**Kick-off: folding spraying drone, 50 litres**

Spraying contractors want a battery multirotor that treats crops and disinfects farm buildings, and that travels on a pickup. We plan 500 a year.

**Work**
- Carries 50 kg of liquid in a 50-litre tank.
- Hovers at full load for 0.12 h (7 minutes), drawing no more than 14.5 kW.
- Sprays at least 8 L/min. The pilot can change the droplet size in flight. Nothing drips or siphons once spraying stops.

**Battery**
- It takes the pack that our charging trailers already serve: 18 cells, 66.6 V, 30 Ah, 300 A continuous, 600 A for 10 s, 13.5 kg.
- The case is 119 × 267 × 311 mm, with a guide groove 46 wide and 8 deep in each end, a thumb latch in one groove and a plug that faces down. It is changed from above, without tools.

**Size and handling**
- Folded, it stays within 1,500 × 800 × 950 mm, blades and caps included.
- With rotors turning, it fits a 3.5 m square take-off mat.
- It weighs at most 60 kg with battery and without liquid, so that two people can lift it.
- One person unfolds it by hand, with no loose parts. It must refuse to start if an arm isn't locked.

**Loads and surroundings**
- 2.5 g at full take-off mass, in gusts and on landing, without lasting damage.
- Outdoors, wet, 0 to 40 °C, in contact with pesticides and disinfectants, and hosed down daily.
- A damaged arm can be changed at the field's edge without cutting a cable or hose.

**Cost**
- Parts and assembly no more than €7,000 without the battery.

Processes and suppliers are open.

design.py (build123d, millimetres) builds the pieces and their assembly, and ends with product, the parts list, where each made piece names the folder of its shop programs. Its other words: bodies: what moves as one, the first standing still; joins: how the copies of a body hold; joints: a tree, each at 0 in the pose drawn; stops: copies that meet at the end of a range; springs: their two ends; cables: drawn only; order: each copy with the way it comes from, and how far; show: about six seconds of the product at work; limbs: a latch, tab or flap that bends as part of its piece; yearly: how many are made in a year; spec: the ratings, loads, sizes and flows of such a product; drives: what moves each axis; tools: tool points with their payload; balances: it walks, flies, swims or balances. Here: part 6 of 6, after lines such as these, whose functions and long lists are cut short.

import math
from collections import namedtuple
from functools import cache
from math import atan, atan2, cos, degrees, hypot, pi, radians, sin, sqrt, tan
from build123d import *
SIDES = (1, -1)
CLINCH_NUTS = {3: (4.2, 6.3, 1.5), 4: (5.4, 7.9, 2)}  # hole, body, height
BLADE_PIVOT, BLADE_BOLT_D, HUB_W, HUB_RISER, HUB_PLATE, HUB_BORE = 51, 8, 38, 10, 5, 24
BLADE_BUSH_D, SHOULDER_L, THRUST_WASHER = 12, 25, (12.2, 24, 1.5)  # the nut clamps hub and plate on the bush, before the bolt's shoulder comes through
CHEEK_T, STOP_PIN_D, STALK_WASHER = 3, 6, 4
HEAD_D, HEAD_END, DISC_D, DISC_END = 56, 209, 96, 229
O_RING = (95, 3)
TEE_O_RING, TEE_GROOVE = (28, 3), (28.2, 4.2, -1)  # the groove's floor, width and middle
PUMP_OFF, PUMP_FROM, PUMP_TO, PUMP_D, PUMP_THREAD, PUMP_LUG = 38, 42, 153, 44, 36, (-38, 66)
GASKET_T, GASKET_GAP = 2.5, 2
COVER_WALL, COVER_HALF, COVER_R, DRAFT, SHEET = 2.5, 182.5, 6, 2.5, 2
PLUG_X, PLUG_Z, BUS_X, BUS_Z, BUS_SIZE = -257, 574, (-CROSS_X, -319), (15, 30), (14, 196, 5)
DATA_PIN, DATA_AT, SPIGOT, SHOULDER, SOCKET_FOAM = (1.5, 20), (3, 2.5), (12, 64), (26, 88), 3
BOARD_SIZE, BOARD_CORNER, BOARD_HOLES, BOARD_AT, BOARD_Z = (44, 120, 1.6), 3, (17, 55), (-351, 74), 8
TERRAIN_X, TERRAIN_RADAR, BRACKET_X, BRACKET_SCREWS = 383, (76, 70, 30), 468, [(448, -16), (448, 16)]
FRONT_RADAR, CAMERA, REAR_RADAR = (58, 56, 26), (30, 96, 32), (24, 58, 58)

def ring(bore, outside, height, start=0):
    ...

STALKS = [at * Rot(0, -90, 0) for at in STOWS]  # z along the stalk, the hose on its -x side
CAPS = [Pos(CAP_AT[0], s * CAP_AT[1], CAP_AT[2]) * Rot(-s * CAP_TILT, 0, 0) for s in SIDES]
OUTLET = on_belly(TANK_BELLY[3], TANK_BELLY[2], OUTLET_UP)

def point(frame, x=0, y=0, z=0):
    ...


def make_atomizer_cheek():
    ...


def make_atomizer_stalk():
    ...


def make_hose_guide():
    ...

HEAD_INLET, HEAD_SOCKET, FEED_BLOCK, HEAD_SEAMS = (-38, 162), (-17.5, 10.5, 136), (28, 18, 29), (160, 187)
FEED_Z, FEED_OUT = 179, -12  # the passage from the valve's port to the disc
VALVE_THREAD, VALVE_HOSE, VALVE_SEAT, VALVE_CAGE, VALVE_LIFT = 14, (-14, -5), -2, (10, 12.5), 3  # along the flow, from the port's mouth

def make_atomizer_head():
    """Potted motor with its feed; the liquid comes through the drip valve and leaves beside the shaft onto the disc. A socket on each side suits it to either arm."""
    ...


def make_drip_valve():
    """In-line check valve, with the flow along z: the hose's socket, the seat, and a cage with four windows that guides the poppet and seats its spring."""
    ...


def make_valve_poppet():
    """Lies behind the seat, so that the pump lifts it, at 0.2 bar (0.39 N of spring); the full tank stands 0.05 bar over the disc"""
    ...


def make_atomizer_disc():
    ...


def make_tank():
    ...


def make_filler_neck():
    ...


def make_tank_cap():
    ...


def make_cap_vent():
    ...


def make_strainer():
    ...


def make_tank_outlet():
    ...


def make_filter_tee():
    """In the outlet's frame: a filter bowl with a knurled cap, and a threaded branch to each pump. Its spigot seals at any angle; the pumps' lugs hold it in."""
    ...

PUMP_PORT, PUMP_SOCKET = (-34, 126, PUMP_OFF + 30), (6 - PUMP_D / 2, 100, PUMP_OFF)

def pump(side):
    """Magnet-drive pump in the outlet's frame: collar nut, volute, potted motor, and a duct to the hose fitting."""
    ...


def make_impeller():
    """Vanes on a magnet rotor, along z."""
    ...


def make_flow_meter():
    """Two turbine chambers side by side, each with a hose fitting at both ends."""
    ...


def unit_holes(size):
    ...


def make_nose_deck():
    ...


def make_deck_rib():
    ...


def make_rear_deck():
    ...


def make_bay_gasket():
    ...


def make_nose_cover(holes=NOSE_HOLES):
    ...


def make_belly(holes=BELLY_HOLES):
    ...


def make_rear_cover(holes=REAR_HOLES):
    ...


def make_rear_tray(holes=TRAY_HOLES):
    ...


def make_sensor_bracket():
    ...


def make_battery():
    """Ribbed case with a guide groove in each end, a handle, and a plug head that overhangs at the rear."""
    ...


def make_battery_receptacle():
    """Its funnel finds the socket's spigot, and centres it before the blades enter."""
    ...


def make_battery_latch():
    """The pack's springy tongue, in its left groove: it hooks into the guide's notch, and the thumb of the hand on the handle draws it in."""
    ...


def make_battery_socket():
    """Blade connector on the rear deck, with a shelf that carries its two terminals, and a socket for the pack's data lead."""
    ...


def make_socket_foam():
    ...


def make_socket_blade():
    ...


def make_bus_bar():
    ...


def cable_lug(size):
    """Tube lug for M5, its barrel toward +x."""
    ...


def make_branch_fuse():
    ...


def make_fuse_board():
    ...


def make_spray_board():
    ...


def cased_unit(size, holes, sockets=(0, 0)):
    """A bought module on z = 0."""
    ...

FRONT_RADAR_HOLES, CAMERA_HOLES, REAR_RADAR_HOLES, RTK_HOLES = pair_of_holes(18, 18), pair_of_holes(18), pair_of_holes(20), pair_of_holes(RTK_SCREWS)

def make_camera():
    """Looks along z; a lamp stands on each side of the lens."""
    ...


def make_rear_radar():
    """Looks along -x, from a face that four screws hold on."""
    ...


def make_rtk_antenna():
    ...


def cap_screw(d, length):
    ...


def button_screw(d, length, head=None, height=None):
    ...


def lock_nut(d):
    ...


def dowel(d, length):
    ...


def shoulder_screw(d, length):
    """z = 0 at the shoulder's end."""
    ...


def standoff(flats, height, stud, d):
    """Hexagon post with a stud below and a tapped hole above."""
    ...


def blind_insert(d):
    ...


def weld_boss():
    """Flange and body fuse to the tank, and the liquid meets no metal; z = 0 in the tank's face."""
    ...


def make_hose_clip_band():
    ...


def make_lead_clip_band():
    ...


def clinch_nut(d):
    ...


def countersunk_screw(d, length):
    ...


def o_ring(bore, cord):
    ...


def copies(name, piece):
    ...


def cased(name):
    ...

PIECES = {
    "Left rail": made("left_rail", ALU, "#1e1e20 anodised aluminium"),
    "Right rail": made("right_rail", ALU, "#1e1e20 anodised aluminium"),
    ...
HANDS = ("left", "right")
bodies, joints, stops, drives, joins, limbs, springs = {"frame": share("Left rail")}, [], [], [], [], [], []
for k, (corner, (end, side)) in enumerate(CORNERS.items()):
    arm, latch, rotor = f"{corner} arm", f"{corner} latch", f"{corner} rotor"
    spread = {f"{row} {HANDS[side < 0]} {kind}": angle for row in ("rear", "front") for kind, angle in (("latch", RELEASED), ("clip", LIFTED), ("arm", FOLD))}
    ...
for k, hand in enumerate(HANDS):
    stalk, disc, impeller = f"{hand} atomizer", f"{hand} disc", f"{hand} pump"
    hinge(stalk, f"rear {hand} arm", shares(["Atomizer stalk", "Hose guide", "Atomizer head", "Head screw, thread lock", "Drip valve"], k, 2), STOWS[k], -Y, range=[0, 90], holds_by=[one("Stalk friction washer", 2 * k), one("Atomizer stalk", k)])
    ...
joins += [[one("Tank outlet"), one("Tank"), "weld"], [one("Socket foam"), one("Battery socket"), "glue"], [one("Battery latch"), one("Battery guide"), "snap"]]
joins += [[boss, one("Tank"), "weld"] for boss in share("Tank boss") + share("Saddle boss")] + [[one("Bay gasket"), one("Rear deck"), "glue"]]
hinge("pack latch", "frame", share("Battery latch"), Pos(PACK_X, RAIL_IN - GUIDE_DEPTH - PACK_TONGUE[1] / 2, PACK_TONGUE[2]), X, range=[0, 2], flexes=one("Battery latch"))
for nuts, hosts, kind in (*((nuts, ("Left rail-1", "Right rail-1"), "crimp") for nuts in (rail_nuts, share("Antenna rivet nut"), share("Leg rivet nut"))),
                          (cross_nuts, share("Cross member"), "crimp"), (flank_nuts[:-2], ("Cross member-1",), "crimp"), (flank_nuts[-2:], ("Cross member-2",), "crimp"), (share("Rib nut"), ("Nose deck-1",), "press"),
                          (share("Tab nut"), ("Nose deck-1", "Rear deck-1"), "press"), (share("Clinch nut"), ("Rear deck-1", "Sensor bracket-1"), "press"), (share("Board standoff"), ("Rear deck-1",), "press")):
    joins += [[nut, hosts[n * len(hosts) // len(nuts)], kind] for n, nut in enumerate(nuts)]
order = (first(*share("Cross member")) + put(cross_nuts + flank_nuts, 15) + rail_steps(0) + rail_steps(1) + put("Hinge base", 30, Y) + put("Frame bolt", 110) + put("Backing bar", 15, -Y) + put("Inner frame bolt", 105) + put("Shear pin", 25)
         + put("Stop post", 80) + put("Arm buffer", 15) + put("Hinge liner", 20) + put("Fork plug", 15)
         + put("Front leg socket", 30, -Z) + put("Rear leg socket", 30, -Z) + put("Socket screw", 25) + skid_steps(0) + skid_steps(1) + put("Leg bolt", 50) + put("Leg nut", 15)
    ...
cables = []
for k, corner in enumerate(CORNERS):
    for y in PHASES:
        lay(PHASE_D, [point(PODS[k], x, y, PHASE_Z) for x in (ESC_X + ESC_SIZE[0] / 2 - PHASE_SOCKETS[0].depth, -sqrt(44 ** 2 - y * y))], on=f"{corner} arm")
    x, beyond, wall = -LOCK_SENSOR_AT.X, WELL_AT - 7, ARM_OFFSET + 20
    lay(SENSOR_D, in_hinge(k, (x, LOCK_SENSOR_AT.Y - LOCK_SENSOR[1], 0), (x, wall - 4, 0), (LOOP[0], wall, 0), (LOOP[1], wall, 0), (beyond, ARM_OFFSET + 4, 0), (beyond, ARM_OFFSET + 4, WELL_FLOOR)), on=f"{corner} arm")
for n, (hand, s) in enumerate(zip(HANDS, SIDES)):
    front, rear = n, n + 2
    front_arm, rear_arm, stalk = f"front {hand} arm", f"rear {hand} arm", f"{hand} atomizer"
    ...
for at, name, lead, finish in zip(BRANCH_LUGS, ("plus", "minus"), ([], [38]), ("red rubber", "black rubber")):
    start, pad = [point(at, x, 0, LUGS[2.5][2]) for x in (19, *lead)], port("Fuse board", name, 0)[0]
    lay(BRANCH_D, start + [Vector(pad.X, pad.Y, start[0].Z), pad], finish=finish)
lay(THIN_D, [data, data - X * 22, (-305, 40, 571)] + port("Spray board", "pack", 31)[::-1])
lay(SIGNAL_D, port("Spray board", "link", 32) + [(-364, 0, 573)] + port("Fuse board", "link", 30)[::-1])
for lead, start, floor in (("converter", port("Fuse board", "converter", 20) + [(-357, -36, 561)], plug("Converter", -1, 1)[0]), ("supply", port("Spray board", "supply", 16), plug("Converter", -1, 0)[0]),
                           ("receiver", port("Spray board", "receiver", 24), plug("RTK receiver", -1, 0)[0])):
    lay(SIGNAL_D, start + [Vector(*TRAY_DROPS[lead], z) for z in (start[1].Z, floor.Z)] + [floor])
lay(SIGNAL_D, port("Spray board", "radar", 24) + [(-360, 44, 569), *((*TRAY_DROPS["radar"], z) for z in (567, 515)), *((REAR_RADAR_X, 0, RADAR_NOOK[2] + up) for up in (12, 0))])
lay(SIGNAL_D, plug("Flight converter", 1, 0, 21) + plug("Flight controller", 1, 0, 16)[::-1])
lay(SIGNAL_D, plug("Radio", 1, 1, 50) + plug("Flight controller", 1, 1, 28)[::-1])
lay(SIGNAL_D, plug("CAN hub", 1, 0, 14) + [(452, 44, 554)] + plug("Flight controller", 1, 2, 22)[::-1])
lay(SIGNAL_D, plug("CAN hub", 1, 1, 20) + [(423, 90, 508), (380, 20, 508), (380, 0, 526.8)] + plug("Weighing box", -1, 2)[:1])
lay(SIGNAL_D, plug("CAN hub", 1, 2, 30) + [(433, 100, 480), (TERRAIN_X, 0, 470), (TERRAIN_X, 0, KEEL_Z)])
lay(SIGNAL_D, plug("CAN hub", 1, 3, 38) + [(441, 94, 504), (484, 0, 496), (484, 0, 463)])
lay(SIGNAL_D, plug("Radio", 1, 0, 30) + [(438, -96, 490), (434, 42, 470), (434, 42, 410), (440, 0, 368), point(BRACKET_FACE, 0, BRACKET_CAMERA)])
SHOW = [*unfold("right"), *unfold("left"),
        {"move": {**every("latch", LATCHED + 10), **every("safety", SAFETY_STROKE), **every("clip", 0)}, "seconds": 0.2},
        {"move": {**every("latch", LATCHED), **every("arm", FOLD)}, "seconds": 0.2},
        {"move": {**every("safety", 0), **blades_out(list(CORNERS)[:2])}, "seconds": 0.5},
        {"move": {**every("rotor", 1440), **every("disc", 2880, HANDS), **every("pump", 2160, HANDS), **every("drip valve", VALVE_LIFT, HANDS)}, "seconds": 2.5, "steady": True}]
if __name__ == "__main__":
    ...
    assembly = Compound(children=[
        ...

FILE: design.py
        *copies("Blade bolt", shoulder_screw(BLADE_BOLT_D, SHOULDER_L)),  # Blade bolt
        *copies("Blade nut washer", ring(6.4, 12, 1.6)),  # Blade nut washer
        *copies("Blade nut", lock_nut(6)),  # Blade nut
        *copies("Atomizer cheek", make_atomizer_cheek()),  # Atomizer cheek
        *copies("Stalk stop pin", dowel(STOP_PIN_D, 40)),  # Stalk stop pin
        *copies("Stalk friction washer", ring(6.4, 18, STALK_WASHER)),  # Stalk friction washer
        *copies("Stalk bolt", button_screw(6, 45)),  # Stalk bolt
        *copies("Stalk nut", lock_nut(6)),  # Stalk nut
        *copies("Atomizer stalk", make_atomizer_stalk()),  # Atomizer stalk
        *copies("Hose guide", make_hose_guide()),  # Hose guide
        *copies("Atomizer head", make_atomizer_head()),  # Atomizer head
        *copies("Head screw, thread lock", countersunk_screw(4, 12)),  # Head screw, thread lock
        *copies("Drip valve", make_drip_valve()),  # Drip valve
        *copies("Valve poppet", make_valve_poppet()),  # Valve poppet
        *copies("Atomizer disc", make_atomizer_disc()),  # Atomizer disc
        *copies("Tank", make_tank()),  # Tank
        *copies("Filler neck", make_filler_neck()),  # Filler neck
        *copies("Strainer", make_strainer()),  # Strainer
        *copies("Cap O-ring", o_ring(*O_RING)),  # Cap O-ring
        *copies("Tank cap", make_tank_cap()),  # Tank cap
        *copies("Cap vent", make_cap_vent()),  # Cap vent
        *copies("Tank outlet", make_tank_outlet()),  # Tank outlet
        *copies("Filter tee", make_filter_tee()),  # Filter tee
        *copies("Tee O-ring", o_ring(*TEE_O_RING)),  # Tee O-ring
        *copies("Pump gasket", ring(20, PUMP_THREAD, GASKET_T, -GASKET_T / 2)),  # Pump gasket
        *copies("Left pump", pump(-1)),  # Left pump
        *copies("Left impeller", make_impeller()),  # Left impeller
        *copies("Right pump", pump(1)),  # Right pump
        *copies("Right impeller", make_impeller()),  # Right impeller
        *copies("Flow meter", make_flow_meter()),  # Flow meter
        *copies("Tank boss", weld_boss()),  # Tank boss
        *copies("Tank insert", blind_insert(4)),  # Tank insert
        *copies("Insert screw", button_screw(4, 12)),  # Insert screw
        *copies("Hose clip", make_hose_clip_band()),  # Hose clip
        *copies("Lead clip", make_lead_clip_band()),  # Lead clip
        *copies("Hose clip screw, nylon lock patch", button_screw(4, 12)),  # Hose clip screw, nylon lock patch
        *copies("Saddle boss", weld_boss()),  # Saddle boss
        *copies("Saddle insert", blind_insert(5)),  # Saddle insert
        *copies("Rear tank screw, thread lock", button_screw(5, 12)),  # Rear tank screw, thread lock
        *copies("Front tank screw, thread lock", shoulder_screw(6, 10)),  # Front tank screw, thread lock
        *copies("Nose deck", make_nose_deck()),  # Nose deck
        *copies("Rear deck", make_rear_deck()),  # Rear deck
        *copies("Bay gasket", make_bay_gasket()),  # Bay gasket
        *copies("Deck screw, thread lock", button_screw(4, 10)),  # Deck screw, thread lock
        *copies("Deck rib", make_deck_rib()),  # Deck rib
        *copies("Rib screw, thread lock", button_screw(4, 10)),  # Rib screw, thread lock
        *copies("Rib nut", clinch_nut(4)),  # Rib nut
        *copies("Tab nut", clinch_nut(3)),  # Tab nut
        *copies("Clinch nut", clinch_nut(4)),  # Clinch nut
        *cased("Flight controller"),  # Flight controller
        *cased("CAN hub"),  # CAN hub
        *cased("Radio"),  # Radio
        *cased("Weighing box"),  # Weighing box
        *cased("Flight converter"),  # Flight converter
        *cased("Converter"),  # Converter
        *cased("RTK receiver"),  # RTK receiver
        *copies("Unit screw, thread lock", button_screw(3, 8)),  # Unit screw, thread lock
        *copies("Battery socket", make_battery_socket()),  # Battery socket
        *copies("Socket blade", make_socket_blade()),  # Socket blade
        *copies("Data pin", dowel(*DATA_PIN)),  # Data pin
        *copies("Socket foam", make_socket_foam()),  # Socket foam
        *copies("Battery socket screw", button_screw(4, 10)),  # Battery socket screw
        *copies("Low insulator", standoff(12, BUS_Z[0], (4, 10), 5)),  # Low insulator
        *copies("High insulator", standoff(12, BUS_Z[1], (4, 10), 5)),  # High insulator
        *copies("Bus bar", make_bus_bar()),  # Bus bar
        *copies("Terminal screw", cap_screw(6, 12)),  # Terminal screw
        *copies("Cable lug", cable_lug(10)),  # Cable lug
        *copies("Lug screw", button_screw(5, 8)),  # Lug screw
        *copies("Fuse post", standoff(12, BUS_Z[0] + BUS_SIZE[2], (4, 10), 5)),  # Fuse post
        *copies("Branch fuse", make_branch_fuse()),  # Branch fuse
        *copies("Branch lug", cable_lug(2.5)),  # Branch lug
        *copies("Insulator screw", button_screw(5, 12)),  # Insulator screw
        *copies("Board standoff", ring(3, CLINCH_NUTS[3][0], SHEET + BOARD_Z)),  # Board standoff
        *copies("Spray board", make_spray_board()),  # Spray board
        *copies("Fuse board", make_fuse_board()),  # Fuse board
        *copies("Board screw", button_screw(3, 8)),  # Board screw
        *copies("Nose cover", make_nose_cover()),  # Nose cover
        *copies("Belly", make_belly()),  # Belly
        *copies("Rear cover", make_rear_cover()),  # Rear cover
        *copies("Rear tray", make_rear_tray()),  # Rear tray
        *copies("Cover screw", button_screw(3, 8)),  # Cover screw
        *copies("Sensor bracket", make_sensor_bracket()),  # Sensor bracket
        *copies("Bracket screw", button_screw(4, 8)),  # Bracket screw
        *copies("Front radar", cased_unit(FRONT_RADAR, FRONT_RADAR_HOLES)),  # Front radar
        *copies("Camera", make_camera()),  # Camera
        *copies("Terrain radar", cased_unit(TERRAIN_RADAR, unit_holes(TERRAIN_RADAR))),  # Terrain radar
        *copies("Rear radar", make_rear_radar()),  # Rear radar
        *copies("RTK antenna", make_rtk_antenna()),  # RTK antenna
        *copies("Sensor screw", button_screw(3, 8)),  # Sensor screw
        *copies("Battery", make_battery()),  # Battery
        *copies("Battery receptacle", make_battery_receptacle()),  # Battery receptacle
        *copies("Battery latch", make_battery_latch()),  # Battery latch
    ])

product = {
    "name": "Folding crop-spraying quadcopter drone, 50 L",
    "yearly": 500,
    "pieces": PIECES, "bodies": bodies, "joins": joins, "joints": joints, "stops": stops, "limbs": limbs, "springs": springs, "drives": drives, "order": order, "cables": cables, "show": SHOW,
    "tools": [{"on": "Tank-1", "at": (75, 0, 510), "payload_kg": 50}],
    "balances": True,
    "spec": {"size": [1340, None, 815],
             "grams": 35000 + 13500,
             "volts": 66.6, "watts": 14500, "run_hours": 0.12, "use": "outdoor, wet",  # hovering at full load
             "flows": [{"of": "water", "bar": 0.1, "in": tuple(point(CAPS[k], z=-20)), "out": tuple(point(OUTLET, PUMP_PORT[0] + 2, -s * PUMP_PORT[1], PUMP_PORT[2])), "bore": 7} for k, s in enumerate(SIDES)]
             + [{"of": "water", "bar": 0.5, "in": tuple(point(at, HEAD_INLET[0], 0, HEAD_INLET[1] + sum(VALVE_HOSE) / 2)), "out": tuple(point(at, FEED_OUT, 0, HEAD_END - 3)), "bore": 2,
                 "open": {f"{hand} drip valve": VALVE_LIFT}, "shut": {f"{hand} drip valve": 0}} for hand, at in zip(HANDS, STALKS)]},
}
